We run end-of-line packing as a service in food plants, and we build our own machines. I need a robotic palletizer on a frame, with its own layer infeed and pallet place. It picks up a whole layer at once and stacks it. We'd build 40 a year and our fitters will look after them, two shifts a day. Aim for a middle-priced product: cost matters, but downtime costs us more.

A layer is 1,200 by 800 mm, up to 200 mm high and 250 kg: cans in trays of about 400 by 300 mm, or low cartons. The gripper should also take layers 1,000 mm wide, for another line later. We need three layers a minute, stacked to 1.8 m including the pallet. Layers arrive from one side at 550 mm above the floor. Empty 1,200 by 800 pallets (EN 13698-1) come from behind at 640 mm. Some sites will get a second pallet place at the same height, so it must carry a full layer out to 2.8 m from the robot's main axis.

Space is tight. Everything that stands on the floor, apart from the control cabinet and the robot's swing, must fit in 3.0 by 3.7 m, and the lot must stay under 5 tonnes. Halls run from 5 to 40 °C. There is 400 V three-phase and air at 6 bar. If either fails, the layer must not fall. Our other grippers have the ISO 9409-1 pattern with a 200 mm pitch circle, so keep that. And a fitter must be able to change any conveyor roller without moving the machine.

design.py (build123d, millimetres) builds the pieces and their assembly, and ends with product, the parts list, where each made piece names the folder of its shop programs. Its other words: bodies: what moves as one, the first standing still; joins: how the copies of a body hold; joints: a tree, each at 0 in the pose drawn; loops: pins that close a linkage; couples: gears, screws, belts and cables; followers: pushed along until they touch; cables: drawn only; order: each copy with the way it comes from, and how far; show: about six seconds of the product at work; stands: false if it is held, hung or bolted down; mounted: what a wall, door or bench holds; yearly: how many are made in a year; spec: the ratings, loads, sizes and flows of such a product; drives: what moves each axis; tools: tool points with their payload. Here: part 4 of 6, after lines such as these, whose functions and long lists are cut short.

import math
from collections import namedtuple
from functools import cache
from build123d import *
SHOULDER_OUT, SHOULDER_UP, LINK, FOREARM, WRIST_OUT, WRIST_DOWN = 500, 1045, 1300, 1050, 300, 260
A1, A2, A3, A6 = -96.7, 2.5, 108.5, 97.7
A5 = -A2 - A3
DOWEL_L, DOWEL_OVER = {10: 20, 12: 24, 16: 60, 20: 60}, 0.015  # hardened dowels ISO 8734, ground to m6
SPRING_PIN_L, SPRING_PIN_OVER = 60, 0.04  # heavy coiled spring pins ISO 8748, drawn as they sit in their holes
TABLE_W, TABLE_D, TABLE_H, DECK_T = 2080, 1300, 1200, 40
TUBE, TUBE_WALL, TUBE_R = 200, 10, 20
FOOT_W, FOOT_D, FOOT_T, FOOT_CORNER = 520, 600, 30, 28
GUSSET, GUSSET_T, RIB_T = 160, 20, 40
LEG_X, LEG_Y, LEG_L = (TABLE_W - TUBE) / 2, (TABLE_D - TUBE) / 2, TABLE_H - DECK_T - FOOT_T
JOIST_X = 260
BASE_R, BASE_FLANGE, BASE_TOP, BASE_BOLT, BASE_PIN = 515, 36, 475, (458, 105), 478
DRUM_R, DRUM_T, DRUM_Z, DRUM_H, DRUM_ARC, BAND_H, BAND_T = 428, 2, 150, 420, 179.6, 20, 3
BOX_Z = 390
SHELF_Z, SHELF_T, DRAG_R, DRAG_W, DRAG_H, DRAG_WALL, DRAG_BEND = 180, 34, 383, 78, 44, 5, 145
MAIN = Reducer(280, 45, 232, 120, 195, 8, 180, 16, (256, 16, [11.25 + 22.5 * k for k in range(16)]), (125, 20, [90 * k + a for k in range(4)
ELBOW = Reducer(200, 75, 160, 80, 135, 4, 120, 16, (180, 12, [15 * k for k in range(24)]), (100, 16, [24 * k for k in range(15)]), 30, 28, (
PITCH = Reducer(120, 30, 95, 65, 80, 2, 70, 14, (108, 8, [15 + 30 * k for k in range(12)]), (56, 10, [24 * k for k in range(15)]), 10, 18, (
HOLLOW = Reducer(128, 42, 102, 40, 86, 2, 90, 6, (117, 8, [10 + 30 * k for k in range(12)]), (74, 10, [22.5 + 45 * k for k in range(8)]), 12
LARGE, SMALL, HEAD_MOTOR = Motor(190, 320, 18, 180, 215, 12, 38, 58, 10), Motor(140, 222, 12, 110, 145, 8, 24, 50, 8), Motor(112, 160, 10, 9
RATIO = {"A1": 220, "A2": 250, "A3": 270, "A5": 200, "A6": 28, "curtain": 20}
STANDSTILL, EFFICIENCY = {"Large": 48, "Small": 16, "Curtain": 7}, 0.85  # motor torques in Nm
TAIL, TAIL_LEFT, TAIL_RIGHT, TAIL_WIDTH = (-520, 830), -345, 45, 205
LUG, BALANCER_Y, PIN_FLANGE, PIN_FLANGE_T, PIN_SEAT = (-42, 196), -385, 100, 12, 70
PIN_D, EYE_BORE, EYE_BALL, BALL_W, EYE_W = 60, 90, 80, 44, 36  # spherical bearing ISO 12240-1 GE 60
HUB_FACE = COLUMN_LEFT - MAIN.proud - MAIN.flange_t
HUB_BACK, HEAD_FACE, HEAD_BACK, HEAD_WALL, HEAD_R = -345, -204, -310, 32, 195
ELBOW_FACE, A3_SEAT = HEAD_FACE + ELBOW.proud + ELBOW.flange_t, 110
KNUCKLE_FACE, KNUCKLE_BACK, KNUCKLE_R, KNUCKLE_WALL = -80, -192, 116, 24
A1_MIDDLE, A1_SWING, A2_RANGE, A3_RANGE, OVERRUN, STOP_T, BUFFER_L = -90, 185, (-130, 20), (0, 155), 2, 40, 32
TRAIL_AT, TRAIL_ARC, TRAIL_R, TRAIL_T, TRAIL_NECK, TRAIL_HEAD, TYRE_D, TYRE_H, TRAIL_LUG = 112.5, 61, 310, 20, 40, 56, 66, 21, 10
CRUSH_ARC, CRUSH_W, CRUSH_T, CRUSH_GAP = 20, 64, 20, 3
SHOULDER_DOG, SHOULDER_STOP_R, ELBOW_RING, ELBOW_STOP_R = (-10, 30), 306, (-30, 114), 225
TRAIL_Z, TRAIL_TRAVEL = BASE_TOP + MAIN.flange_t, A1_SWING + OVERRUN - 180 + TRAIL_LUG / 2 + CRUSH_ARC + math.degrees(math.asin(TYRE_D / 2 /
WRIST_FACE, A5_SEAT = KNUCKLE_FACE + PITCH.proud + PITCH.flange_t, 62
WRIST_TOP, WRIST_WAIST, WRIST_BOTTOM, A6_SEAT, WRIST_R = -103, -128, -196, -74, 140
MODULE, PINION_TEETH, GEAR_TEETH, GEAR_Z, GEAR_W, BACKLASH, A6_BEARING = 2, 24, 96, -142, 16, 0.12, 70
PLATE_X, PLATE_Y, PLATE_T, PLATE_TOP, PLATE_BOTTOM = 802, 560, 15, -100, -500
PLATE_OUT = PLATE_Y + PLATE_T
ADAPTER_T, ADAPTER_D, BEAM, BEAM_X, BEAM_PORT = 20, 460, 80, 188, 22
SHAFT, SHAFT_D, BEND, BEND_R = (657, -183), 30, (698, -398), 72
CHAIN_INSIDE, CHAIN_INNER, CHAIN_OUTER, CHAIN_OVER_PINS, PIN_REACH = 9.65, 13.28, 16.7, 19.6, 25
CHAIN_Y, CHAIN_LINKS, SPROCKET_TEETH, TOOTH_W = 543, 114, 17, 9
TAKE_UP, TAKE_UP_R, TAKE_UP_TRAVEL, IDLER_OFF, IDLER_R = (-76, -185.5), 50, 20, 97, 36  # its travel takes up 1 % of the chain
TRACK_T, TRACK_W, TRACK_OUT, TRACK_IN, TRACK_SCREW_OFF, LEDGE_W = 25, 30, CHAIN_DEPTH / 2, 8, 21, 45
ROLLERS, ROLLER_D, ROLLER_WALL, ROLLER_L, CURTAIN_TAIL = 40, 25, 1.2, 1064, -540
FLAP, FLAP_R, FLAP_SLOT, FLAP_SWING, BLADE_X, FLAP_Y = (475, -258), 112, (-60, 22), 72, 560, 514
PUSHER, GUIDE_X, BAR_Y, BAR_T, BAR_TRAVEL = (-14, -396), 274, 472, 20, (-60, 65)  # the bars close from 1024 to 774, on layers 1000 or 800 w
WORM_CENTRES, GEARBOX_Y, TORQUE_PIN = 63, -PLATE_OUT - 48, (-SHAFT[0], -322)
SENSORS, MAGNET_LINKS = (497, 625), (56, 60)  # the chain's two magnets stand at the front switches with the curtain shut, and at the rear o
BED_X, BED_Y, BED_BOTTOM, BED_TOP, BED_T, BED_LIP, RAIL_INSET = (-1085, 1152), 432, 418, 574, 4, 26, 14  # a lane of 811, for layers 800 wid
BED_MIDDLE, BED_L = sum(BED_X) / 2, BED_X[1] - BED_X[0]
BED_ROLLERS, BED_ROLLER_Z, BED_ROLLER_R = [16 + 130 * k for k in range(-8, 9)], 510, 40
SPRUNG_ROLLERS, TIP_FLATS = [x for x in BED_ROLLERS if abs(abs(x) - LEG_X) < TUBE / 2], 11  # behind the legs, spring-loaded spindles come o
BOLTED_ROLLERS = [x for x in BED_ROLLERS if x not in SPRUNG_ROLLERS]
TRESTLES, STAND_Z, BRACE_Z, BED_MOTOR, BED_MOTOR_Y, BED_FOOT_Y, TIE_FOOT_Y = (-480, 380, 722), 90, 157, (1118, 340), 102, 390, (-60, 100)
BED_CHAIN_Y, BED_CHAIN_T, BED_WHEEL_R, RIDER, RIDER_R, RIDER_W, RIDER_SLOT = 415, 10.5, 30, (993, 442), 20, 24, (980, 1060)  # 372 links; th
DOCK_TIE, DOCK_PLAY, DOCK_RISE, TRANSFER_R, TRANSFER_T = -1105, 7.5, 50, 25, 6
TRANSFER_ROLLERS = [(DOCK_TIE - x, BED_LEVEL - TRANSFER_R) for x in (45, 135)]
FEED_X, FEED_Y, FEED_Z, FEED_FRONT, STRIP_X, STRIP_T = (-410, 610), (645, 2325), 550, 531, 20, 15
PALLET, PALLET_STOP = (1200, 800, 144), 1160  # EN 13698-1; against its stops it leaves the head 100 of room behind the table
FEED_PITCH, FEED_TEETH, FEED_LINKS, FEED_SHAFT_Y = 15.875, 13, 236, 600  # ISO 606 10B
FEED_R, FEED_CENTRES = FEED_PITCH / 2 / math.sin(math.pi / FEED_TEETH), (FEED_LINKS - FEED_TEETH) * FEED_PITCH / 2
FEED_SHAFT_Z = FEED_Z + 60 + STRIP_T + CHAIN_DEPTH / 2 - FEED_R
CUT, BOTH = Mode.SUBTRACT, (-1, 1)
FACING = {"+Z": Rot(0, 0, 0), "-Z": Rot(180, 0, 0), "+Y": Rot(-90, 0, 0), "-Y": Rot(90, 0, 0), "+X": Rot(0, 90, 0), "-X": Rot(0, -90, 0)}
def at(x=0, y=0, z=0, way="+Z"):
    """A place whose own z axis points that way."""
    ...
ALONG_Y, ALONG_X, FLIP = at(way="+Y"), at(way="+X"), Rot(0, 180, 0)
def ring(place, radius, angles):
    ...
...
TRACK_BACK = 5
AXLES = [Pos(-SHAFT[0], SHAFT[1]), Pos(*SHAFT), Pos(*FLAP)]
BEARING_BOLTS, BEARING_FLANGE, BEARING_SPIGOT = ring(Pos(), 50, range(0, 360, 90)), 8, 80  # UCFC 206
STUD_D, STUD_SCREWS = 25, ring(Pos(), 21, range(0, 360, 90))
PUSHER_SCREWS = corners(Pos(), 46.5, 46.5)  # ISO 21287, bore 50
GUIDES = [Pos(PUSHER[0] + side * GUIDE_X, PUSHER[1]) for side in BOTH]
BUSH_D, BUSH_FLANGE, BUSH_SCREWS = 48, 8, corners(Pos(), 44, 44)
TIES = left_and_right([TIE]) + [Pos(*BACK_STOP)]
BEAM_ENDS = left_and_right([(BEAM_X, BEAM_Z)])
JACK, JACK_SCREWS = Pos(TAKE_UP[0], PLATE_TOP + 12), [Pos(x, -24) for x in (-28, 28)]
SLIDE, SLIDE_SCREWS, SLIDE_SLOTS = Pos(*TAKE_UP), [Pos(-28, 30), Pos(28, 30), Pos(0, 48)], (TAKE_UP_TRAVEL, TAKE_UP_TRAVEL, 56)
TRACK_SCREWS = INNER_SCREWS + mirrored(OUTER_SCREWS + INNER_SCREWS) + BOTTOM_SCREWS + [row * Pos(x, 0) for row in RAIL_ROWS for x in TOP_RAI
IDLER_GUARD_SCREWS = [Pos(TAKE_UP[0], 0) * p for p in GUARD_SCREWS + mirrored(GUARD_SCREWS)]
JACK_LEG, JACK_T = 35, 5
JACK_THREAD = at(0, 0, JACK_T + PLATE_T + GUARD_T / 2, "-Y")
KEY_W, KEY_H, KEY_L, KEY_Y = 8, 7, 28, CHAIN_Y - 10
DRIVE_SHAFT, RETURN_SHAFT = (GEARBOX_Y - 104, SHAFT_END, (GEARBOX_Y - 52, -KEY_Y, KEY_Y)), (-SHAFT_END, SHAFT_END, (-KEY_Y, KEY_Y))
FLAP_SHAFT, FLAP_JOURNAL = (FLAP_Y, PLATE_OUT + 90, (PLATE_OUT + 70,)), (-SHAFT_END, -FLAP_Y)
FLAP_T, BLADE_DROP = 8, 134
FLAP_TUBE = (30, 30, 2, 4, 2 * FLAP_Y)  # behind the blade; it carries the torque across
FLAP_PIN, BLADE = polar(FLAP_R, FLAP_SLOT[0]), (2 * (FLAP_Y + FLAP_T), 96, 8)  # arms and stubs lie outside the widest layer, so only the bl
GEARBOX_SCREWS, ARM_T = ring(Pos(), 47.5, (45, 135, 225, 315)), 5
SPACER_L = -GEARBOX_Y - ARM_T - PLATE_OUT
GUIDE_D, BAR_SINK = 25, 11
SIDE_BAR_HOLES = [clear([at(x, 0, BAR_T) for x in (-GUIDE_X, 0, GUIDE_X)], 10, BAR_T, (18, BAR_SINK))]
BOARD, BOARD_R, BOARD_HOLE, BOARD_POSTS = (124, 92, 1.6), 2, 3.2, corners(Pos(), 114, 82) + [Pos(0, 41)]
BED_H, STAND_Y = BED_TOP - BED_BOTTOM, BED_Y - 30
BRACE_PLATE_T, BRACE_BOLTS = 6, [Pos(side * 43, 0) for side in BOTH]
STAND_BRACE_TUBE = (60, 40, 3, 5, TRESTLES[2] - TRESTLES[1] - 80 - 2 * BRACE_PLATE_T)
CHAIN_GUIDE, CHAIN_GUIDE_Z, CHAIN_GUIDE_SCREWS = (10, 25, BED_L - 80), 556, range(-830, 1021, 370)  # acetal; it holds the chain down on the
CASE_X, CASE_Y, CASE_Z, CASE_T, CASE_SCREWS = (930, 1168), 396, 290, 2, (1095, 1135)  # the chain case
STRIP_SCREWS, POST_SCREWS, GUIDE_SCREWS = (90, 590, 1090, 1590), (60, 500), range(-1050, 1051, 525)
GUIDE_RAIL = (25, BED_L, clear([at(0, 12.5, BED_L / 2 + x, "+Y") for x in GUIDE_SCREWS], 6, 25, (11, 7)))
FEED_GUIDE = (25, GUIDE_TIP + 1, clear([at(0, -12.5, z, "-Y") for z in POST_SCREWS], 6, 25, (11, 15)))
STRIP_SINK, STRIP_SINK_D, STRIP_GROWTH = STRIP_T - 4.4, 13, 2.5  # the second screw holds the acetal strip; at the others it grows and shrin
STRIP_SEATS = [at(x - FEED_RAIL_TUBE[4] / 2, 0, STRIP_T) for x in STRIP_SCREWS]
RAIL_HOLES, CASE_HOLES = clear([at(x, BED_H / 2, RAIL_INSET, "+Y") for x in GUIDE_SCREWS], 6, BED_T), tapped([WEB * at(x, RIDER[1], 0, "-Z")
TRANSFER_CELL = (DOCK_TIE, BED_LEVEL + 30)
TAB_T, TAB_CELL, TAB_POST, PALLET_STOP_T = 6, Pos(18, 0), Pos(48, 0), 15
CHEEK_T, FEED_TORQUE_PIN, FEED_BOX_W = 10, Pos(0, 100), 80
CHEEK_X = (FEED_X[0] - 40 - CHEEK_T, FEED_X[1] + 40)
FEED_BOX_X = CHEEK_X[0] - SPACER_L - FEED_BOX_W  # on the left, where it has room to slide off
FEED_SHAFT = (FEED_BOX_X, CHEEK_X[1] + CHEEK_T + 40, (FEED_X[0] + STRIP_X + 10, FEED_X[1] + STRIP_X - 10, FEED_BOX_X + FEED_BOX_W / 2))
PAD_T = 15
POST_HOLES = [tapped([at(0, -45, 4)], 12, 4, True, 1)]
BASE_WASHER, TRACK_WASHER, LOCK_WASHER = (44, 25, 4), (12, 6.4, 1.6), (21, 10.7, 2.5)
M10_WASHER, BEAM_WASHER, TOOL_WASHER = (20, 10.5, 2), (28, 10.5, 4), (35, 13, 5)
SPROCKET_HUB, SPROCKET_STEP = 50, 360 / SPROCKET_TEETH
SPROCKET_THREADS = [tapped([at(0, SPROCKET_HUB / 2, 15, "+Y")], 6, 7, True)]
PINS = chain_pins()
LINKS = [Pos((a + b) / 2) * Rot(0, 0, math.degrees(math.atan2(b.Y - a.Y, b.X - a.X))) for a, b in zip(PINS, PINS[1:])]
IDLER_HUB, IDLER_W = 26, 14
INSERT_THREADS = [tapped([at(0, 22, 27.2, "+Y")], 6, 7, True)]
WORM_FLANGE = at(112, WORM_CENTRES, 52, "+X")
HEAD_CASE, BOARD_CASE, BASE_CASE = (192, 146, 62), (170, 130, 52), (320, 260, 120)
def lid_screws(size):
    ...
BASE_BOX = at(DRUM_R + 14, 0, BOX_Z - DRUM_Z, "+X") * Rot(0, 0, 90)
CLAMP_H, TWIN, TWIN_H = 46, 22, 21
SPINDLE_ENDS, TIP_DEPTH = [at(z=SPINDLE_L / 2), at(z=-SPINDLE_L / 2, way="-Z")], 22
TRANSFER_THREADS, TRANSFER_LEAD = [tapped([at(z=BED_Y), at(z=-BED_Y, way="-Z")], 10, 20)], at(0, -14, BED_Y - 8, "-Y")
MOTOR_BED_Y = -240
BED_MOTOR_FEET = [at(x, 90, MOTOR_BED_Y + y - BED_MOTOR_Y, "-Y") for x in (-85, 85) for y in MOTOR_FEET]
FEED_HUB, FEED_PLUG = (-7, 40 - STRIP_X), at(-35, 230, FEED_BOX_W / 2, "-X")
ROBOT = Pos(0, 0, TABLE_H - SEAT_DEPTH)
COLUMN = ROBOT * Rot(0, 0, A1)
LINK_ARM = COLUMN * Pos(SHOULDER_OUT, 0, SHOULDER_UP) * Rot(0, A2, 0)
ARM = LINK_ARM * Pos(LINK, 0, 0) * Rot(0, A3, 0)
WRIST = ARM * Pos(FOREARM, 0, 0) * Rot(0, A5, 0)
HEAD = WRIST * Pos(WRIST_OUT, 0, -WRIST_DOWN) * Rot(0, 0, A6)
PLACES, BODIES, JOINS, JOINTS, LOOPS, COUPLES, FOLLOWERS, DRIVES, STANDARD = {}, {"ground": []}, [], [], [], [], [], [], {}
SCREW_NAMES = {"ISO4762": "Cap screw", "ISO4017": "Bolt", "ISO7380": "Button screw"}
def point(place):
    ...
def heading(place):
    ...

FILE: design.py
class Bench:
    """A group that is put together in its own frame; it keeps the order of its steps."""

    def __init__(self, name, body, frame=Pos()):
        self.name, self.body, self.frame, self.steps = name, body, frame, []

    def copies(self, piece, places, body=None):
        names = []
        for place in places if isinstance(places, list) else [places]:
            PLACES.setdefault(piece, []).append(self.frame * place)
            names.append(f"{piece}-{len(PLACES[piece])}")
        BODIES.setdefault(body or self.body, []).extend(names)
        return names

    def step(self, names, way, travel):
        self.steps.append({"put": names, "from": heading(self.frame * (FACING[way] if isinstance(way, str) else way)), "travel": travel})

    def put(self, piece, places, way=None, travel=150, body=None):
        """Without a way, each copy comes along its own z axis."""
        places = places if isinstance(places, list) else [places]
        names, ways = self.copies(piece, places, body), {}
        for name, place in zip(names, places):
            ways.setdefault(way or tuple(round(v, 3) for v in heading(place)), (way or place, []))[1].append(name)
        for along, group in ways.values():
            self.step(group, along, travel)
        return names

    def screws(self, d, length, places, standard="ISO4762", body=None, travel=None):
        piece = f"{SCREW_NAMES[standard]} M{d}x{length}"
        STANDARD[piece] = f"{standard} M{d}x{length}"
        return self.put(piece, places, travel=travel or length + 5, body=body)

    def mount(self, group, way, travel=300, path=None):
        self.steps.append({"group": group.name, "steps": group.steps})
        if path:
            self.steps.append({"put": ["@" + group.name], "path": path})
        else:
            self.step(["@" + group.name], way, travel)


def join(how, these, those):
    """Joins each of these to its share of those."""
    JOINS.extend([a, those[k * len(those) // len(these)], how] for k, a in enumerate(these))


def joint(name, on, moves, place, span=None, kind="hinge", **more):
    JOINTS.append({"name": name, "type": kind, "on": on, "moves": moves, "at": point(place), "axis": heading(place), **({"range": [round(v, 1) for v in span]} if span else {}), **more})


def loop(first, second, place, **more):
    LOOPS.append({"between": [first, second], "at": point(place), "axis": heading(place), **more})


def servo(axis, kind, size, body, frame, turn=0):
    """A motor on a bench of its own, with the hinge of its rotor."""
    bench, rotor = Bench(f"{axis} motor", body, frame), f"{axis} rotor"
    case, shaft = bench.copies(f"{kind} motor case", Pos()), bench.copies(f"{kind} motor rotor", Rot(0, 0, turn), rotor)
    parts = [n for part in ("stator", "brake", "resolver") for n in bench.copies(f"{kind} motor {part}", Pos())]
    bench.step(case + shaft + parts + bench.copies(f"{kind} motor bearing", [at(z=6), at(z=motor_bays(size)[1] + 2)]), "+Z", 50)
    joint(rotor, body, rotor, frame)
    return bench, case + shaft


def reducer(bench, kind, size, place, case_body, carrier_body, way, extra=(), turn=0):
    """Sets a reducer in, its carrier turned by turn against its case."""
    carrier = place * Rot(0, 0, turn)
    _, _, (front, upper, lower, back) = stack(size)
    case = bench.copies(f"{kind} reducer case", place, case_body) + bench.copies(f"{kind} reducer seal", place * at(z=size.flange_t - 8.5), case_body)
    shafts = bench.copies(f"{kind} reducer crank", [carrier * p for p in cranks(size)], carrier_body)
    parts = [n for part, heights in (("carrier", [0]), ("bearing", [front, back]), ("disc", [upper + 0.5, lower + 0.5])) for n in bench.copies(f"{kind} reducer {part}", [carrier * at(z=z) for z in heights], carrier_body)]
    parts += bench.copies(f"{kind} reducer gasket", place, carrier_body if size is MAIN else case_body)
    bench.step(case + parts + shafts + list(extra), way, 200)
    bench.put("Oil plug", place * oil_port(size), travel=20, body=case_body)
    return case[0] if case_body == "link arm" else shafts[0]


def rating(kind, ratio, efficiency=EFFICIENCY):
    """What the motor holds for good through its gearing; each peak is its reducer's limit at start and stop."""
    return int(STANDSTILL[kind] * ratio * efficiency / 10) * 10


def arm_drive(bench, axis, kind, size, place, pinion, crank, peak, speed):
    """Fits a motor with its O-ring and input pinion, and couples it to its axis."""
    motor, parts = servo(axis, kind, size, bench.body, bench.frame * place)
    motor.put(f"{kind} O-ring", at(z=-4), "-Z", 70)
    pinion = motor.put(pinion, Pos(), "-Z", 70, f"{axis} rotor")
    motor.screws(size.screw, round(2.5 * size.screw), at(z=-size.shaft_l - PINION_WEB, way="-Z"), body=f"{axis} rotor", travel=180)
    bench.mount(motor, place, 700)
    bench.screws(size.screw, 40 if size is LARGE else 25, motor_ring(size, place * at(z=size.flange_t)))
    COUPLES.append({"follows": f"{axis} rotor", "drive": axis, "ratio": RATIO[axis], "between": pinion + [crank], "unit": True})
    DRIVES.append({"joint": axis, "by": parts, "rated": rating(kind, RATIO[axis]), "peak": peak, "speed": speed, "brake": True})


def dowels(bench, casting, *sets):
    """Presses diamond pins half their length into a casting."""
    for holes in sets:
        d = round(holes.d)
        join("press", bench.put(f"Diamond pin {d}", raised(holes.places, -DOWEL_L[d] / 2), travel=DOWEL_L[d]), casting)


def spring_pins(bench, d, places, through):
    """Drives spring pins in until their ends lie at places."""
    join("press", bench.put(f"Spring pin {d}", raised(places, -SPRING_PIN_L), travel=SPRING_PIN_L + 20), through)


def dog_dowels(bench, dog, place, holes):
    d = round(holes.d)
    join("press", bench.put(f"Dowel {d}", [place * p for p in raised(holes.places, -DOG_H - DOG_DOWEL_DEPTH)], travel=80), dog)

def stop(bench, piece, place, seat, way):
    """A steel stop, which takes its buffer aside."""
    aside = Bench(f"{piece.lower()} {len(PLACES.get(piece, [])) + 1}", bench.body, bench.frame * place)
    steel = aside.put(piece, Pos())
    aside.put("Buffer", seat, travel=30)
    bench.mount(aside, way)
    return steel


def levelling_feet(bench, places):
    """Each foot is screwed through its lock nut into its pad."""
    bench.put("Foot nut", [p * at(z=STAND_Z - PAD_T, way="-Z") for p in places], travel=30)
    bench.put("Levelling foot", places, "-Z", 60)


def key_seat(y):
    return Rot(-90, 0, 90) * at(y, 0, SHAFT_D / 2 + KEY_PROUD - KEY_H)


def flange_bearing(bench, place, shaft):
    bench.step(bench.copies("Bearing housing", place) + bench.copies("Bearing insert", place, shaft), place, 200)
    bench.put("Locking bolt", [place * p for p in raised(BEARING_BOLTS, BEARING_FLANGE + LOCK_WASHER[2])], travel=25)
    bench.put("Set screw", place * INSERT_THREADS[0].places[0] * at(z=-1), travel=15, body=shaft)


# Screws of arm and head are class 10.9 or better and are set with threadlocker

# Table: MAG fillet welds; the deck is stitched to the beams, 60 in every 220. Weld beads are left off
cell, table = Bench("cell", "ground"), Bench("table", "ground")
LEG_SIDES = [(i, j) for j in BOTH for i in BOTH]
LEG_PLACES = [Pos(i * LEG_X, j * LEG_Y) for i, j in LEG_SIDES]
FRAME_Z = TABLE_H - DECK_T - TUBE / 2
feet = table.put("Foot plate", LEG_PLACES)
legs = table.put("Leg", raised(LEG_PLACES, FOOT_T))
ribs = table.put("Foot rib", [p * Rot(0, 0, 90 * k) * at(TUBE / 2, RIB_T / 2, FOOT_T, "-Y") for p in LEG_PLACES for k in range(4)], "+Z", 1200)
gussets = table.put("Gusset", [p * Rot(0, 0, a) * at(TUBE / 2, -GUSSET_T / 2, FRAME_Z - TUBE / 2, "+Y") for p, (i, j) in zip(LEG_PLACES, LEG_SIDES) for a in (90 + 90 * i, -90 * j)], "+Z", 400)
long_beams = table.put("Long beam", [at(TUBE / 2 - LEG_X, j * LEG_Y, FRAME_Z, "+X") for j in BOTH], "+Z", 250)
end_beams = table.put("Cross beam", [at(i * LEG_X, TUBE / 2 - LEG_Y, FRAME_Z, "+Y") for i in BOTH], "+Z", 250)
joists = table.put("Cross beam", [at(i * JOIST_X, TUBE / 2 - LEG_Y, FRAME_Z, "+Y") for i in BOTH], "+Z", 250)
deck = table.put("Deck", at(z=TABLE_H - DECK_T))
for these, those in ((legs, feet), (ribs, legs), (ribs, feet), (gussets, legs), (legs, long_beams), (gussets[::2], long_beams), (legs, end_beams * 2), (gussets[1::2], end_beams * 2),
                     (joists * 2, long_beams), (long_beams + end_beams + joists, deck)):
    join("weld", these, those)
cell.mount(table, "+Z")

# Roller conveyor under the table: it brings the layers from the right and drives them into the head on the left
bed = Bench("conveyor", "ground")
stand_legs = bed.put("Stand leg", [at(x, j * STAND_Y, STAND_Z) * Rot(0, 0, turn) for x, turn in zip(TRESTLES, (0, 0, 180)) for j in BOTH])
ties = bed.put("Stand tie", [at(x, 30 - STAND_Y, STAND_Z + 20, "+Y") for x in TRESTLES], "+Z", 400)
BRACE_ENDS = [at(way="-Z"), at(z=STAND_BRACE_TUBE[4])]
for name, j in zip(("near brace", "far brace"), BOTH):
    brace = Bench(name, "ground", at(TRESTLES[1] + 40 + BRACE_PLATE_T, j * STAND_Y, BRACE_Z, "+X"))
    tube = brace.put("Stand brace", Pos())
    join("weld", brace.put("Brace plate", BRACE_ENDS), tube)
    bed.mount(brace, "+Z", 400)
    bed.screws(6, 12, [brace.frame * end * p * FLIP for end in BRACE_ENDS for p in BRACE_BOLTS], "ISO4017")
BED_FEET = [*zip(TRESTLES[::2], TIE_FOOT_Y), (TRESTLES[0], BED_FOOT_Y), (TRESTLES[1], -BED_FOOT_Y), (TRESTLES[1], BED_FOOT_Y)]
pads = bed.put("Foot pad", [at(x, y, STAND_Z, "-Z") for x, y in BED_FEET], travel=30)
bearers = bed.put("Bearer", [at(305, y, STAND_Z + 70, "+X") for y in (-200, 230)], "+Z", 400)
motor_beds = bed.put("Motor bed", [at(BED_MOTOR[0] + x, MOTOR_BED_Y, STAND_Z + 130, "+Y") for x in (-85, 85)], "+Z", 300)
BED_SIDES = [Pos(BED_MIDDLE, 0, BED_BOTTOM + BED_H / 2) * Rot(0, 0, a) * at(y=BED_Y, way="-Y") for a in (180, 0)]
sides = bed.put("Bed side", BED_SIDES[0], "+Z") + bed.put("Chain side", BED_SIDES[1], "+Z")
horn = bed.put("Horn", at(BED_X[1], -STAND_Y, BED_BOTTOM + 40, "+X"))
SENSOR_POST, BED_DRIVE = at(1100, BED_Y, 600, "+Y"), at(BED_MOTOR[0], BED_MOTOR_Y, BED_MOTOR[1], "+Y")
post = bed.put("Sensor post", SENSOR_POST)
noses = bed.put("Transfer cheek", [at(y=y, way="-Y") for y in (-BED_Y, BED_Y + TRANSFER_T)], "-X")
for these, those in ((stand_legs, ties), (noses, sides), (pads, [ties[0], ties[2], *stand_legs[1:4]]), (bearers * 2, ties[1:]), (motor_beds * 2, bearers), (stand_legs, sides * 3), (horn, sides[:1]), (post, sides[1:])):
    join("weld", these, those)
levelling_feet(bed, [at(x, y) for x, y in BED_FEET])
bed_motor = bed.copies("Bed motor", BED_DRIVE) + bed.copies("Bed motor shaft", BED_DRIVE, "bed drive")
bed.step(bed_motor, "+X", 400)
bed.screws(10, 90, [BED_DRIVE * p * at(z=-60, way="-Z") for p in BED_MOTOR_FEET], "ISO4017")
bed.put("Nut", [BED_DRIVE * p for p in raised(BED_MOTOR_FEET, 14)], travel=17)
joint("conveyor", "ground", "bed drive", BED_DRIVE)
DRIVES.append({"joint": "conveyor", "by": bed_motor, "rated": 80, "peak": 160, "speed": 430})
for k, x in enumerate(BED_ROLLERS[::-1], 1):
    place, name = at(x, 0, BED_ROLLER_Z, "+Y"), f"bed roller {k}"
    kind = "Sprung" if x in SPRUNG_ROLLERS else "Bed"
    roller = bed.copies(f"{kind} roller", place, name)
    bed.step(bed.copies(f"{kind} spindle", place) + roller, "-X", 2400)
    if x in SPRUNG_ROLLERS:
        bed.put("Spindle tip", [place * end for end in SPINDLE_ENDS], travel=35)
    joint(name, "ground", name, place)
    COUPLES.append({"follows": name, "drive": "conveyor", "between": roller + bed_motor[1:], "belt": "Bed chain-1"})
bed.screws(10, 20, [at(x, j * BED_Y, BED_ROLLER_Z, way) for x in BOLTED_ROLLERS for j, way in zip(BOTH, ("-Y", "+Y"))], "ISO4017")
bed.steps.append({"put": bed.copies("Bed chain", at(y=BED_CHAIN_Y, way="-Y")), "in_place": "threaded"})
RIDER_SEAT = at(RIDER[0], BED_Y - BED_T, RIDER[1], "-Y")
bed.put("Chain rider", RIDER_SEAT, "-Z")
bed.put("Rider bolt", RIDER_SEAT * at(z=-BED_T, way="-Z"), travel=45)
bed.put("Nut", RIDER_SEAT * at(z=RIDER_W), travel=17)
case = Bench("chain case", "ground")
join("weld", case.put("Case front", at(y=BED_Y + CASE_T, way="-Y")), case.put("Case back", at(sum(CASE_X), CASE_Y) * Rot(0, 0, 180) * at(way="-Y"), "+Z"))
bed.mount(case, "-Z", 170)
bed.screws(6, 8, [at(x, BED_Y + CASE_T, RIDER[1], "+Y") for x in CASE_SCREWS], "ISO7380")
for rail, side in zip(("Guide rail", "Far rail"), BED_SIDES):
    place = side * at(-BED_L / 2, BED_H / 2 + 12.5, RAIL_INSET, "+X")
    bed.put(rail, place, "+Z")
    bed.screws(6, 30, [place * p for p in raised(GUIDE_RAIL[2].places, -GUIDE_RAIL[2].sink[1])], travel=45)
    bed.put("Rail nut", [side * p * at(z=-BED_T, way="-Z") for p in RAIL_HOLES.places], travel=12)
bed.put("Chain guide", at(BED_MIDDLE - CHAIN_GUIDE[2] / 2, BED_Y - BED_T - CHAIN_GUIDE[1] / 2, CHAIN_GUIDE_Z, "+X"), "-Y")
bed.screws(5, 20, [at(BED_MIDDLE + x, BED_Y, CHAIN_GUIDE_Z, "+Y") for x in CHAIN_GUIDE_SCREWS])
bed.put("Photocell", SENSOR_POST * POST_HOLES[0].places[0])
cell.mount(bed, None, path=[[0, 0, 194], [2600, 0, 0]])
TRANSFERS = {f"transfer {k}": at(x, 0, z, "+Y") for k, (x, z) in enumerate(TRANSFER_ROLLERS, 1)}
for name, place in TRANSFERS.items():
    unit = cell.copies("Transfer motor", place) + cell.copies("Transfer roller", place, name)
    cell.step(unit, "-X", 200)
    cell.screws(10, 20, [place * p for p in raised(TRANSFER_THREADS[0].places, TRANSFER_T)], "ISO4017")
    joint(name, "ground", name, place)
    DRIVES.append({"joint": name, "by": unit, "rated": 3.2, "peak": 8, "speed": 688})  # 0.3 m/s, like the conveyor
NOSE_CELL = at(TRANSFER_CELL[0], BED_Y + TRANSFER_T, TRANSFER_CELL[1], "+Y")
cell.put("Photocell", NOSE_CELL)

# Pallet infeed behind it: two chains draw an empty pallet in from the plant's line against two stops, hold it while the robot stacks it, and run it back out.
feed = Bench("infeed", "ground")
FEED_ENDS = (FEED_Y[0] + 335, FEED_Y[1] - 20)
FEED_FEET = [Pos(x + 90 * (1 - 2 * k), y) for y in FEED_ENDS for k, x in enumerate((FEED_X[0] - 90, FEED_X[1]))]
FEED_RAILS = [at(x, FEED_Y[0], FEED_Z + 30, "+Y") for x in FEED_X]
feed_legs = feed.put("Feed leg", raised(FEED_FEET, STAND_Z))
feed_bars = feed.put("Feed bearer", [at(FEED_X[0] - 40, y, FEED_Z - 30, "+X") for y in FEED_ENDS], "+Z")
feed_rails = feed.put("Feed rail", FEED_RAILS, "+Z")
pads = feed.put("Foot pad", [p * at(z=STAND_Z, way="-Z") for p in FEED_FEET], travel=30)
FEED_AXLE = at(0, FEED_SHAFT_Y, FEED_SHAFT_Z, "+X")
FEED_NOSE = FEED_AXLE * at(y=FEED_CENTRES)
feed_cheeks = feed.put("Feed cheek", [FEED_AXLE * at(z=x) for x in CHEEK_X], "+Z")
idler_cheeks = feed.put("Idler cheek", [FEED_NOSE * at(z=x + 40) for x in FEED_X])
guard = feed.put("End guard", at(FEED_X[1] + 45, FEED_FRONT, FEED_Z + 90, "-Y"))
pallet_stops = feed.put("Pallet stop", [at(x - 28, PALLET_STOP, FEED_Z + 60, "+X") * Rot(0, 0, 90) for x in FEED_X], "+Z")
POST_TABS = [at(FEED_X[0] - 40, PALLET_STOP + y, FEED_Z + 44) * Rot(0, 0, 180) for y in POST_SCREWS]
CELL_TABS = [at(FEED_X[1] - 40, y, FEED_Z + 44) * Rot(0, 0, 180) for y in (PALLET_STOP + 10, FEED_Y[1] - 80)]
tabs = feed.put("Rail tab", POST_TABS + CELL_TABS)
for these, those in ((feed_legs, feed_bars), (feed_rails * 2, feed_bars), (pads, feed_legs), (feed_cheeks, feed_rails), (idler_cheeks, feed_rails), (guard, feed_cheeks[1:]),
                     (pallet_stops, feed_rails), (tabs, feed_rails)):
    join("weld", these, those)
levelling_feet(feed, FEED_FEET)
STRIPS = [at(x + STRIP_X, sum(FEED_Y) / 2, FEED_Z + 60) * Rot(0, 0, 90) for x in FEED_X]
feed.put("Wear strip", STRIPS)
feed.put("Strip screw", [s * p for s in STRIPS for p in raised(STRIP_SEATS, TRACK_WASHER[2] - STRIP_SINK)], travel=20)
POSTS = [tab * TAB_POST * at(z=TAB_T) for tab in POST_TABS]
feed.put("Spacer", POSTS)
feed.put("Feed guide", Pos(POSTS[0].position) * at(0, -POST_SCREWS[0], SPACER_L + FEED_GUIDE[0] / 2, "+Y"), "+Z")
feed.screws(6, 60, raised(POSTS, SPACER_L + 10), travel=80)
PALLET_CELLS = [tab * TAB_CELL * FLIP for tab in CELL_TABS]
feed.put("Photocell", PALLET_CELLS)
FEED_KEYS = [FEED_AXLE * key_seat(-x) for x in FEED_SHAFT[2]]
FEED_WHEELS = [FEED_AXLE * at(z=x + STRIP_X) * lie for x, lie in zip(FEED_X, (Pos(), FLIP))]
shaft = Bench("feed shaft", "feed shaft")
shaft.put("Feed shaft", FEED_AXLE * Rot(-90, 0, -90))
shaft.put("Key", FEED_KEYS[:2], travel=20)
feed_wheels = shaft.put("Feed sprocket", FEED_WHEELS[0], "-X", 200) + shaft.put("Feed sprocket", FEED_WHEELS[1], "+X", 200)
shaft.put("Set screw", [hub * SPROCKET_THREADS[0].places[0] * at(z=-1) for hub in FEED_WHEELS], travel=40)
feed.mount(shaft, "+X", 1400)
for place in (FEED_AXLE * at(z=CHEEK_X[0]) * FLIP, FEED_AXLE * at(z=CHEEK_X[1] + CHEEK_T)):
    flange_bearing(feed, place, "feed shaft")
FEED_DRIVE = FEED_AXLE * at(z=FEED_BOX_X)
feed.put("Key", FEED_KEYS[2], travel=20, body="feed shaft")
feed.put("Spacer", FEED_DRIVE * FEED_TORQUE_PIN * at(z=FEED_BOX_W + SPACER_L, way="-Z"))
feed_motor = feed.copies("Feed motor", FEED_DRIVE) + feed.copies("Feed motor hub", FEED_DRIVE, "feed shaft")
feed.step(feed_motor, "-X", 150)
feed.screws(10, 60, FEED_DRIVE * FEED_TORQUE_PIN * at(z=FEED_BOX_W - 7.5, way="-Z"), "ISO4017")
for name, x, wheel in zip(("left feed idler", "right feed idler"), FEED_X, feed_wheels):
    place = FEED_NOSE * at(z=x + STRIP_X)
    idler = feed.copies("Feed idler", place, name)
    joint(name, "ground", name, place)
    feed.step(feed.copies("Feed idler hub", place) + idler, "-X", 50)
    feed.screws(10, 50, place * at(z=FEED_HUB[0], way="-Z"), "ISO4017")
    feed.put("Washer M10", place * at(z=FEED_HUB[1] + CHEEK_T), travel=20)
    feed.put("Nut", place * at(z=FEED_HUB[1] + CHEEK_T + M10_WASHER[2]), travel=20)
    chain = feed.copies("Feed chain", FEED_AXLE * at(z=x + STRIP_X))
    feed.steps.append({"put": chain, "in_place": "threaded"})
    COUPLES.append({"follows": name, "drive": "infeed", "ratio": 1, "between": idler + [wheel], "belt": chain[0]})
joint("infeed", "ground", "feed shaft", FEED_AXLE)
DRIVES.append({"joint": "infeed", "by": feed_motor, "rated": 70, "peak": 140, "speed": 210, "brake": True})  # 2.1 kN at 0.12 m/s, for a pallet of 1000 kg
cell.mount(feed, "+Y", 600)

# Base and A1 reducer
cell.screws(8, 12, at(z=TABLE_H - DECK_T) * EARTH_SCREW, "ISO4017")
for piece, place in zip(("Base pin", "Diamond pin"), raised(BASE_PINS, -30)):
    join("press", cell.put(piece, ROBOT * place, travel=40), deck)
base = Bench("base", "ground", ROBOT)
dowels(base, base.put("Base", Pos()), BASE_HOLES[2])
cell.mount(base, "+Z")
cell.put("Base washer", [ROBOT * p for p in raised(BASE_BOLTS, BASE_FLANGE - 2)])
cell.screws(24, 75, [ROBOT * p for p in raised(BASE_BOLTS, BASE_FLANGE + 2)], "ISO4017")
cell.put("Drag chain", ROBOT, travel=400)
cell.screws(6, 16, [ROBOT * p for p in raised(DRAG_SCREWS, DRAG_WALL)], "ISO7380")
a1_crank = reducer(cell, "Main", MAIN, ROBOT * at(z=BASE_TOP), "ground", "column", "+Z", turn=A1)
trail = Bench("trailing stop", "ground", ROBOT * at(z=TRAIL_Z) * Rot(0, 0, TRAIL_AT))
cell.screws(16, 60, ring(ROBOT * at(z=TRAIL_Z - MAIN.sunk), MAIN.case_ring[0], [a for a in MAIN.case_ring[2] if a not in TRAIL_ANGLES]))
track = trail.put("Stop track", Pos())
SPOOL = at(TRAIL_R, 0, TRAIL_T)
spool, tyre = (trail.put(piece, SPOOL, body="A1 stop") for piece in ("Stop spool", "Stop tyre"))
join("press", tyre, spool)
trail.put("Spool washer", SPOOL * at(z=-SPOOL_L, way="-Z"), body="A1 stop")
trail.put("Spool nut", SPOOL * at(z=-SPOOL_L - SPOOL_WASHER_T, way="-Z"), body="A1 stop")
cell.mount(trail, "+Z")
cell.screws(16, 90, [trail.frame * p for p in raised(TRAIL_SCREWS, TRAIL_T)])
spring_pins(cell, 20, [trail.frame * p for p in raised(TRAIL_PINS, TRAIL_T)], track)

# Column, with the resolver board in its box
column = Bench("column casting", "column", COLUMN)
casting = column.put("Column", Pos())
dowels(column, casting, *COLUMN_DOWELS)
pads = column.put("Crush pad", CRUSH_SEATS)
column.screws(8, 25, [pad * p for pad in CRUSH_SEATS for p in raised(CRUSH_SCREWS, CRUSH_T - CRUSH_SINK)])
column.put("Drag driver", DRIVER, "-Z")
column.screws(8, 25, [DRIVER * p for p in raised(DRIVER_SCREWS, DRIVER_SEATS[1])])
joint("A1 stop", "ground", "A1 stop", trail.frame, (-TRAIL_TRAVEL, TRAIL_TRAVEL))
FOLLOWERS.append({"joint": "A1 stop", "between": tyre + pads, "pushed": True})
join("press", column.put("Balancer pin", TAIL_BOSS), casting)
column.screws(8, 25, [TAIL_BOSS * p for p in raised(PIN_SCREWS, PIN_FLANGE_T)])
column.put("Foot block", BLOCK_SEAT)
SLEEVES = [BLOCK_SEAT * p for p in raised(FOOT_BLOCK_HOLES[0].places, -FOOT_BLOCK_T)]
column.put("Sleeve", SLEEVES, travel=45)  # screws through acetal tighten on steel sleeves
column.screws(10, 30, raised(SLEEVES, SLEEVE[2]), travel=60)
for tip, lie in zip(STOP_ANGLES, (Pos(), at(z=STOP_T, way="-Z"))):
    stop(column, "Shoulder stop", STOP_PLANE * Rot(0, 0, tip) * lie, SHOULDER_BUFFER, "-Y")
column.screws(16, 70, raised(PAD_SCREWS, STOP_T))
spring_pins(column, 20, raised(PAD_PINS, SPRING_PIN_L / 2), casting)
join("press", column.put("Disc grommet", at(*HARNESS_HOLE, 593.5)), casting)
column.put("Hose clamp", DISC_CLAMP)
column.screws(8, 20, raised(COLUMN_HOLES[0].places, -6))
column.put("Board box", TAIL_PAD)
column.screws(5, 12, corners(TAIL_PAD * at(z=4), 70, 50))
column.put("Resolver board", TAIL_PAD * at(z=14))
column.screws(3, 6, [TAIL_PAD * p for p in raised(BOARD_POSTS, 14 + BOARD[2])])
column.put("Board lid", TAIL_PAD * at(z=BOARD_CASE[2]))
column.screws(4, 16, [TAIL_PAD * p for p in raised(lid_screws(BOARD_CASE), 7)])
cell.mount(column, "+Z")
column.steps = cell.steps
column.screws(20, 60, carrier_ring(MAIN, A1_MOTOR))
arm_drive(column, "A1", "Large", LARGE, A1_MOTOR, "Main pinion", a1_crank, 22500, 84)

# Cable drum and the base's junction box
for half, turn in (("Front", -90), ("Rear", 90)):
    drum = Bench(f"{half.lower()} drum", "ground", ROBOT * at(z=DRUM_Z) * Rot(0, 0, turn))
    sheet = drum.put(f"{half} drum", Pos())
    join("weld", drum.put("Drum band", at(z=DRUM_H - BAND_H), "+X"), sheet)  # spot welds
    if half == "Rear":
        box = drum.put("Base box", BASE_BOX)
        join("press", drum.put("Drum grommet", at(DRUM_R - 4.4, 0, BOX_Z - DRUM_Z, "-X")), box)
        drum.screws(6, 12, [p * at(z=-DRUM_T, way="-Z") for p in BASE_BOX_SCREWS], "ISO7380")
        drum.put("Base lid", BASE_BOX * at(z=BASE_CASE[2]))
        drum.screws(4, 16, [BASE_BOX * p for p in raised(lid_screws(BASE_CASE), 7)])
    cell.mount(drum, drum.frame * ALONG_X, 700)
cell.screws(6, 12, [ROBOT * p for p in raised(BASE_HOLES[-1].places, DRUM_T)], "ISO7380")

# Link arm and A2
link = Bench("link arm", "link arm", LINK_ARM)
casting = link.put("Link arm", Pos())
dowels(link, casting, *LINK_DOWELS)
join("press", link.put("Balancer pin", LUG_SEAT) + link.put("Link grommet", HOSE_PORT), casting)
link.screws(8, 25, [LUG_SEAT * p for p in raised(PIN_SCREWS, PIN_FLANGE_T)])
A2_CASE = at(y=HUB_FACE, way="+Y")
a2_case = reducer(link, "Main", MAIN, A2_CASE, "link arm", "column", "+Y", turn=-A2)
link.screws(16, 60, case_ring(MAIN, A2_CASE * at(z=MAIN.flange_t - MAIN.sunk)))
DOG = A2_CASE * at(z=SHOULDER_DOG_Z)
dog = link.put("Shoulder dog", DOG)
link.screws(16, 70, [DOG * p for p in SHOULDER_DOG_HOLES[0].places])
dog_dowels(link, dog, DOG, SHOULDER_DOG_HOLES[-1])
RING = RING_SEAT * at(z=STOP_T, way="-Z") * Rot(0, 0, ELBOW_RING[1])
steel = stop(link, "Elbow stop", RING, ELBOW_BUFFER, "+Y")
link.screws(12, 45, [RING * p for p in raised(ELBOW_STOP_SCREWS, -13)])
spring_pins(link, 16, [RING * p for p in ELBOW_STOP_PINS], steel)
column.mount(link, "-Y")
column.screws(20, 60, carrier_ring(MAIN, A2_MOTOR))
arm_drive(column, "A2", "Large", LARGE, A2_MOTOR, "Main pinion", a2_case, 22500, 78)

REAR_PIN, FRONT_PIN = COLUMN * at(TAIL[0], BALANCER_Y, TAIL[1], "-Y"), LINK_ARM * at(LUG[0], BALANCER_Y, LUG[1], "-Y")
SPAN = (REAR_PIN.inverse() * FRONT_PIN).position
balancer = Bench("balancer", "balancer cylinder", REAR_PIN * Rot(0, 0, math.degrees(math.atan2(SPAN.Y, SPAN.X))))
parts = balancer.copies("Balancer cylinder", Pos()) + balancer.copies("Balancer rod", at(SPAN.length), "balancer rod")
for place, eye, pin in ((Pos(), "balancer cylinder", "column"), (at(SPAN.length), "balancer rod", "link arm")):
    parts += balancer.copies("Eye race", place, eye) + balancer.copies("Eye ball", place, pin)
balancer.step(parts, "+Z", 50)
balancer.put("Accumulator", ACCUMULATOR_PORTS, travel=30)
column.mount(balancer, "-Y")
for pin, body in ((REAR_PIN, "column"), (FRONT_PIN, "link arm")):
    cell.put("Pin washer", pin * at(z=BALL_W / 2), body=body)
    cell.screws(16, 30, pin * at(z=BALL_W / 2 + PIN_WASHER[1]), "ISO4017", body)

# Forearm and A3
arm = Bench("forearm", "forearm", ARM)
dowels(arm, arm.put("Forearm", Pos()), *FOREARM_DOWELS)
arm.put("Oil plug", ELBOW_FILLER, travel=20)
A3_CASE = at(y=ELBOW_FACE, way="-Y")
a3_crank = reducer(arm, "Elbow", ELBOW, A3_CASE, "forearm", "link arm", "-Y", turn=A3)
arm.screws(12, 70, case_ring(ELBOW, A3_CASE * at(z=ELBOW.flange_t - ELBOW.sunk)))
DOG = A3_CASE * at(z=ELBOW_DOG_Z) * Rot(0, 0, ELBOW_DOG[1])
dog = stop(arm, "Elbow dog", DOG, ELBOW_BUFFER, "-Y")
arm.screws(12, 65, [DOG * p for p in ELBOW_DOG_HOLES[0].places])
dog_dowels(arm, dog, DOG, ELBOW_DOG_HOLES[-1])
arm.put("Twin clamp", SADDLE_SEATS)
arm.screws(8, 60, raised(SADDLE_SEATS, 2 * TWIN_H))
arm.put("Hose bracket", BRACKET_SEAT)
CLAMP = BRACKET_SEAT * at(0, BRACKET_FOOT[1], CLAMP_Z, "+Y")
arm.screws(8, 20, [BRACKET_SEAT * p for p in raised(BRACKET_SCREWS, BRACKET_T)])
arm.put("Hose clamp", CLAMP)
arm.screws(8, 16, [BRACKET_SEAT * p for p in CLAMP_SCREWS])
column.mount(arm, "+Y", 150)
cell.screws(16, 55, carrier_ring(ELBOW, LINK_ARM * at(LINK, HEAD_FACE - HEAD_WALL, 0, "-Y")), body="link arm")
arm.steps = cell.steps
arm_drive(arm, "A3", "Large", LARGE, A3_MOTOR, "Elbow pinion", a3_crank, 17500, 73)

# Wrist: A6 first, then A5
wrist, hollow = Bench("wrist", "wrist", WRIST), Bench("A6 gearing", "wrist", WRIST)
casting = wrist.put("Wrist housing", Pos())
dowels(wrist, casting, *WRIST_DOWELS)
wrist.put("Oil plug", WRIST_FILLERS, travel=20)
wrist.put("Conduit holder", HOLDER)
wrist.screws(8, 25, HOLDER * HOLDER_SCREW * at(z=HOLDER_FOOT))
sun = hollow.copies("Hollow reducer sun", A6_CASE, "A6 gear")
a6_crank = reducer(hollow, "Hollow", HOLLOW, A6_CASE, "wrist", "head", "+Z", sun, turn=-A6)
GEAR = at(WRIST_OUT, 0, GEAR_Z) * Rot(0, 0, A6_BEARING)
gear = hollow.put("Wrist gear", GEAR, body="A6 gear")
hollow.screws(6, 25, [GEAR * p for p in raised(GEAR_SCREWS, GEAR_W)], body="A6 gear")
wrist.mount(hollow, "-Z")
wrist.screws(8, 50, case_ring(HOLLOW, A6_CASE * at(z=HOLLOW.flange_t - HOLLOW.sunk)))
join("press", wrist.put("Wrist seal", SEAL_SEAT * at(z=-SEAL_W)), casting)
FLANGE = WRIST.inverse() * HEAD
flange = Bench("tool flange", "head", HEAD)
steel = flange.put("Tool flange", Pos())

dowels(flange, steel, TOOL_FLANGE_HOLES[-1])
join("press", flange.put("Tool pin", TOOL_PIN * at(z=15, way="-Z")), steel)
wrist.mount(flange, "-Z")
wrist.screws(10, 25, [FLANGE * p for p in raised(TOOL_FLANGE_HOLES[0].places, -10.5)], body="head")
motor, parts = servo("A6", "Small", SMALL, "wrist", WRIST * A6_MOTOR_SEAT, turn=A6_BEARING + 90 + 180 / PINION_TEETH)
motor.put("Small O-ring", at(z=-4), "-Z", 70)
PINION = at(z=GEAR_Z - A6_SEAT - 2) * Rot(0, 0, A6_BEARING + 90 + 180 / PINION_TEETH)
pinion = motor.put("Wrist pinion", PINION, "-Z", 70, "A6 rotor")
motor.put("Pinion cap", PINION, "-Z", 40, "A6 rotor")
motor.screws(8, 40, PINION * at(z=-CAP_T, way="-Z"), body="A6 rotor")
motor.put("Set screw", PINION * at(SMALL.shaft_d / 2 + KEY_PROUD + 6, 0, 44, "+X"), travel=15, body="A6 rotor")
wrist.mount(motor, "+Z")
wrist.screws(8, 25, motor_ring(SMALL, A6_MOTOR_SEAT * at(z=SMALL.flange_t)))
joint("A6 gear", "wrist", "A6 gear", WRIST * GEAR)
COUPLES += [{"follows": "A6 gear", "drive": "A6", "ratio": RATIO["A6"], "between": sun + [a6_crank], "unit": True},
            {"follows": "A6 rotor", "drive": "A6 gear", "ratio": -GEAR_TEETH / PINION_TEETH, "between": pinion + gear}]
DRIVES.append({"joint": "A6", "by": parts, "rated": rating("Small", RATIO["A6"] * GEAR_TEETH / PINION_TEETH, 0.8), "peak": 2450, "speed": 177, "brake": True})
A5_CASE = at(y=WRIST_FACE, way="-Y")
a5_crank = reducer(wrist, "Pitch", PITCH, A5_CASE, "wrist", "forearm", "-Y", turn=A5)
wrist.screws(8, 40, case_ring(PITCH, A5_CASE * at(z=PITCH.flange_t - PITCH.sunk)))
arm_drive(wrist, "A5", "Small", SMALL, A5_MOTOR, "Pitch pinion", a5_crank, 4000, 90)
column.mount(wrist, "+Y")
KNUCKLE_SCREWS = carrier_ring(PITCH, at(FOREARM, KNUCKLE_FACE - KNUCKLE_WALL, 0, "-Y"))
arm.put("Washer M10", KNUCKLE_SCREWS, travel=100)
arm.screws(10, 40, raised(KNUCKLE_SCREWS, M10_WASHER[2]))  # tightened to 65 Nm on degreased faces, which then hold 4.8 kNm

joint("A1", "ground", "column", ROBOT * at(z=BASE_TOP), [A1_MIDDLE + side * A1_SWING - A1 for side in BOTH])
joint("A2", "column", "link arm", LINK_ARM * A2_CASE, [a - A2 for a in A2_RANGE])
joint("A3", "link arm", "forearm", ARM * at(y=ELBOW_FACE, way="+Y"), [a - A3 for a in A3_RANGE])
joint("A5", "forearm", "wrist", WRIST * at(y=WRIST_FACE, way="+Y"), (-155 - A5, 70 - A5))
joint("A6", "wrist", "head", HEAD, (90 - 350 - A6, 90 + 350 - A6))
joint("balancer swing", "column", "balancer cylinder", REAR_PIN, (-25, 5))
joint("balancer stroke", "balancer cylinder", "balancer rod", balancer.frame * ALONG_X, (ROD_L + 90 - SPAN.length, ROD_L + BARREL_END - 56 - SPAN.length), "slide")
loop("balancer rod", "link arm", FRONT_PIN)

# Layer head: each side plate takes its tracks aside
head = Bench("head", "head", HEAD)
NEAR, FAR = at(y=-PLATE_OUT, way="-Y"), at(y=PLATE_OUT, way="-Y")


def outside(side, places, height=0):
    """Places of a side plate's drawing, on the outer face of the near (-1) or far (1) plate."""
    return raised([NEAR * p if side < 0 else FAR * p * FLIP for p in places], height)


def inside(side, places, height=0):
    return raised([p * FLIP for p in outside(side, places, -PLATE_T)], height)


def lining(side, thickness, *places):
    """Flat pieces against the inside of a plate; FLIP turns one end for end."""
    return [at(y=side * (PLATE_Y - thickness / 2), way="-Y") * p * at(z=-thickness / 2) for p in places]


cheeks, guides, idlers = {}, {}, {}
for side in BOTH:
    cheek = cheeks[side] = Bench("near side" if side < 0 else "far side", "head", HEAD)
    inward, bar = "+Y" if side < 0 else "-Y", "near bar" if side < 0 else "far bar"
    cheek.put("Side plate", at(y=side * (PLATE_Y + PLATE_T / 2) + PLATE_T / 2, way="-Y"))
    cheek.put("Ledge", inside(side, [LEDGE], LEDGE_W / 2))
    cheek.screws(6, 60, inside(side, [LEDGE * p for p in LEDGE_SCREWS], LEDGE_W))
    guides[side] = cheek.put("Bottom track", inside(side, [Pos()])) + cheek.put("Outer track", lining(side, TRACK_T, FLIP), inward)
    cheek.put("Bottom rail", inside(side, [Pos()], TRACK_BACK))
    cheek.put("Inner track", lining(side, TRACK_T, Pos(), FLIP), inward)
    for rail in ("Top rail", "Short rail"):
        guides[side] += cheek.put(rail, lining(side, TRACK_T, RAIL_ROWS[0], RAIL_ROWS[1] * at(way="-Z")), inward)[:1]
    cheek.put("Track screw", inside(side, TRACK_SCREWS, TRACK_T), travel=40)
    guides[side] += cheek.put("Idler guard", lining(side, GUARD_T, Pos(TAKE_UP[0], 0), Pos(TAKE_UP[0], 0) * FLIP), inward)
    cheek.put("Guard screw", inside(side, IDLER_GUARD_SCREWS, GUARD_T), travel=25)
    cheek.put("Idler stud", outside(side, STUD_PLACES))
    cheek.screws(5, 12, outside(side, [s * p for s in STUD_PLACES for p in STUD_SCREWS], 6))
    cheek.put("Take-up slide", inside(side, [SLIDE]))
    cheek.put("Washer M10", outside(side, [SLIDE * p for p in SLIDE_SCREWS]), travel=10)
    cheek.screws(10, 25, outside(side, [SLIDE * p for p in SLIDE_SCREWS], M10_WASHER[2]))
    for idler, place in zip((f"{cheek.name} {kind}" for kind in ("rear idler", "front idler", "take-up")), inside(side, STUD_PLACES + [SLIDE], GUARD_T)):
        wheel = cheek.copies("Idler wheel" if "idler" in idler else "Take-up wheel", place, idler)
        cheek.step(cheek.copies("Idler hub", place) + wheel, place, 40)
        cheek.screws(12, 25, place * at(z=IDLER_W), "ISO4017")
        joint(idler, "head", idler, HEAD * place)
        idlers[idler] = wheel, BOTH.index(side)
    guides[side] += wheel
    BRACKET = outside(side, [JACK], JACK_T)[0] * at(way="-Z")
    cheek.put("Jack bracket", BRACKET, "+Z")
    cheek.screws(6, 12, outside(side, [JACK * p for p in JACK_SCREWS], JACK_T), "ISO7380")
    cheek.put("Jack nut", BRACKET * JACK_THREAD, travel=10)
    cheek.screws(8, 70, inside(side, [SLIDE], GUARD_T / 2)[0] * at(y=SLIDE_TOP + 70, way="+Y"), "ISO4017")
    cheek.put("Guide bush", inside(side, GUIDES))
    cheek.screws(6, 16, inside(side, [g * p for g in GUIDES for p in BUSH_SCREWS], BUSH_FLANGE))
    cylinder = cheek.copies("Pusher cylinder", outside(side, [Pos(*PUSHER)])) + cheek.copies("Pusher piston", outside(side, [Pos(*PUSHER)]), bar)
    cheek.step(cylinder, outside(side, [Pos()])[0], 100)
    cheek.screws(8, 25, inside(side, [Pos(*PUSHER) * p for p in PUSHER_SCREWS]))
    cheek.put("Guide rod", outside(side, GUIDES, BAR_Y - PLATE_OUT), travel=250, body=bar)
    BAR = inside(side, [Pos(*PUSHER)], PLATE_Y - BAR_Y)[0]
    cheek.put("Side bar", BAR, body=bar)
    cheek.screws(10, 25, [BAR * p for p in raised(SIDE_BAR_HOLES[0].places, -BAR_SINK)], body=bar)
    joint(bar, "head", bar, HEAD * BAR, BAR_TRAVEL, "slide")
    DRIVES.append({"joint": bar, "by": cylinder, "rated": 1000, "peak": 1170, "speed": 200})
head.mount(cheeks[1], "+Y")
for side in BOTH:
    beam = Bench("rear beam" if side < 0 else "front beam", "head", HEAD * at(side * BEAM_X, PLATE_Y, BEAM_Z, "-Y"))
    extrusion = beam.put("Bridge beam", Pos())
    join("press", beam.put("Beam pin", raised(BEAM_HOLES[1].places, -11), travel=20), extrusion)
    head.mount(beam, "-Y")
NOSE_TIE, REAR_TIES = TIES[1:2], TIES[::2]
head.put("Tie bar", inside(1, REAR_TIES))
FRAME_SCREWS = REAR_TIES + [p for b in BEAM_ENDS for p in corners(b, 2 * BEAM_PORT, 2 * BEAM_PORT)]
head.screws(8, 35, outside(1, FRAME_SCREWS), "ISO7380")


def in_mesh(axle):
    """Turns a shaft so that a gap of its sprockets takes the nearest pin."""
    pin = min((p - axle.position for p in PINS), key=lambda v: v.length)
    return Rot(0, 0, (math.degrees(math.atan2(pin.Y, pin.X)) - 90 - SPROCKET_STEP / 2) % SPROCKET_STEP)


# Shafts, sprockets and the end flap
sprockets = {}
for name, axle, (_, _, keys) in zip(("drive shaft", "return shaft", "flap"), AXLES, (DRIVE_SHAFT, RETURN_SHAFT, FLAP_SHAFT)):
    shaft = Bench(name, name, HEAD * at(way="-Y") * axle * (Pos() if name == "flap" else in_mesh(axle)))
    bar = shaft.put(name.capitalize() + " shaft" * (name == "flap"), Rot(-90, 0, 90))
    if name == "flap":  # MAG welds, in a jig that holds both shafts in line
        bar += shaft.put("Flap journal", Rot(-90, 0, 90))
        arms = shaft.put("Flap arm", at(z=-FLAP_Y - FLAP_T), "+Z", 30) + shaft.put("Flap arm", at(z=FLAP_Y), "-Z", 30)
        stubs = shaft.put("Flap stub", [at(*FLAP_PIN, -FLAP_Y, "-Z"), at(*FLAP_PIN, FLAP_Y)], travel=30)
        blade = shaft.put("Flap blade", at(BLADE_X - FLAP[0], -BLADE_DROP, 0, "+X"))
        join("weld", shaft.put("Flap tube", at(BLADE_X - FLAP[0] + BLADE[2] + FLAP_TUBE[0] / 2, (BLADE[1] - FLAP_TUBE[1]) / 2 - BLADE_DROP, -FLAP_Y), "+X"), blade)
        for other in (bar, stubs, blade):
            join("weld", arms, other)
    else:
        shaft.put("Key", [key_seat(y) for y in keys[-2:]], travel=20)
        HUBS = [at(z=CHAIN_Y) * FLIP, at(z=-CHAIN_Y)]
        sprockets[name] = shaft.put("Sprocket", HUBS[0], "+Z", 250) + shaft.put("Sprocket", HUBS[1], "-Z", 250)
        shaft.put("Set screw", [hub * SPROCKET_THREADS[0].places[0] * at(z=-1) for hub in HUBS], travel=40)
    head.mount(shaft, "-Y")

head.mount(cheeks[-1], "-Y")
head.screws(8, 35, outside(-1, FRAME_SCREWS), "ISO7380")
for side in BOTH:
    for axle, name in zip(AXLES, ("drive shaft", "return shaft", "flap")):
        flange_bearing(head, outside(side, [axle])[0], name)

# Chains and curtain: one endless chain a side, whose extended pins carry the rollers. The two links that lie side by side move as one
LINK_SWING = 55
CHAIN_PLANES = {side: at(y=side * CHAIN_Y, way="-Y") for side in BOTH}
MAGNET_SEATS = [CHAIN_PLANES[-1] * LINKS[k] * at(z=CHAIN_INNER / 2) for k in MAGNET_LINKS]
curtain, strands, chains = Bench("curtain", "curtain", HEAD), {side: [] for side in BOTH}, []
for k, place in enumerate(LINKS[:ROLLERS + 1]):
    body, before = (f"link {n}" if n else "curtain" for n in (k, k - 1))
    for side in BOTH:
        strands[side] += curtain.copies("Carrier link" if k % 2 else "Inner link", CHAIN_PLANES[side] * place * Rot(90 + 90 * side, 0, 0), body)
    if k:
        joint(body, before, body, HEAD * at(way="-Y") * Pos(PINS[k]), (-LINK_SWING, LINK_SWING), limp=True)
curtain.steps.append({"put": strands[1], "in_place": "threaded"})
for k in range(1, ROLLERS + 1):
    roller = Bench(f"roller {k}", f"roller {k}", HEAD * at(way="-Y") * Pos(PINS[k]))
    tube = roller.put("Roller tube", at(z=-ROLLER_L / 2))
    join("press", roller.put("Roller bush", raised([Pos(), FLIP], ROLLER_L / 2), travel=20), tube)
    curtain.mount(roller, "-Y", 40)
    carrier = f"link {k if k % 2 else k - 1}"
    joint(roller.name, carrier, roller.name, roller.frame * at(z=ROLLER_L / 2))
curtain.steps.append({"put": strands[-1], "in_place": "threaded"})
head.mount(curtain, "+X", 1450)
for side in BOTH:
    chains += head.copies("Chain", CHAIN_PLANES[side])
    magnets = head.copies("Chain magnet", MAGNET_SEATS if side < 0 else [])
    head.steps.append({"put": chains[-1:] + magnets, "in_place": "threaded"})
    join("glue", magnets, chains)
    guides[side] += head.put("Outer track", lining(side, TRACK_T, Pos()), "+X", 250)
    head.put("Track screw", inside(side, OUTER_SCREWS, TRACK_T), travel=40)
FOLLOWERS += [{"joint": f"link {k}", "between": [name] + guides[-1], "toward": -1} for k, name in enumerate(strands[-1]) if k]  # the groove leads the chain all round
head.put("Tie bar", inside(1, NOSE_TIE), "+X")
head.screws(8, 35, outside(-1, NOSE_TIE) + outside(1, NOSE_TIE), "ISO7380")

# Curtain drive
DRIVE_END = at(y=GEARBOX_Y, way="-Y") * AXLES[0]
head.put("Key", at(way="-Y") * AXLES[0] * in_mesh(AXLES[0]) * key_seat(DRIVE_SHAFT[2][0]), body="drive shaft")
gearbox = Bench("curtain drive", "head", HEAD * DRIVE_END)
worm, wheel = gearbox.copies("Gearbox worm", WORM_FLANGE, "curtain rotor"), gearbox.copies("Gearbox wheel", in_mesh(AXLES[0]), "drive shaft")
gearbox.step(gearbox.copies("Gearbox case", Pos()) + worm + wheel, "+Z", 50)
gearbox.put("Torque arm", at(z=-ARM_T), "-Z")
gearbox.screws(8, 16, [p * at(z=-ARM_T, way="-Z") for p in GEARBOX_SCREWS])
motor, parts = servo("curtain", "Curtain", HEAD_MOTOR, "head", gearbox.frame * WORM_FLANGE)
gearbox.mount(motor, WORM_FLANGE)
gearbox.screws(8, 20, motor_ring(HEAD_MOTOR, WORM_FLANGE * at(z=HEAD_MOTOR.flange_t)))
head.put("Spacer", outside(-1, [Pos(*TORQUE_PIN)]))
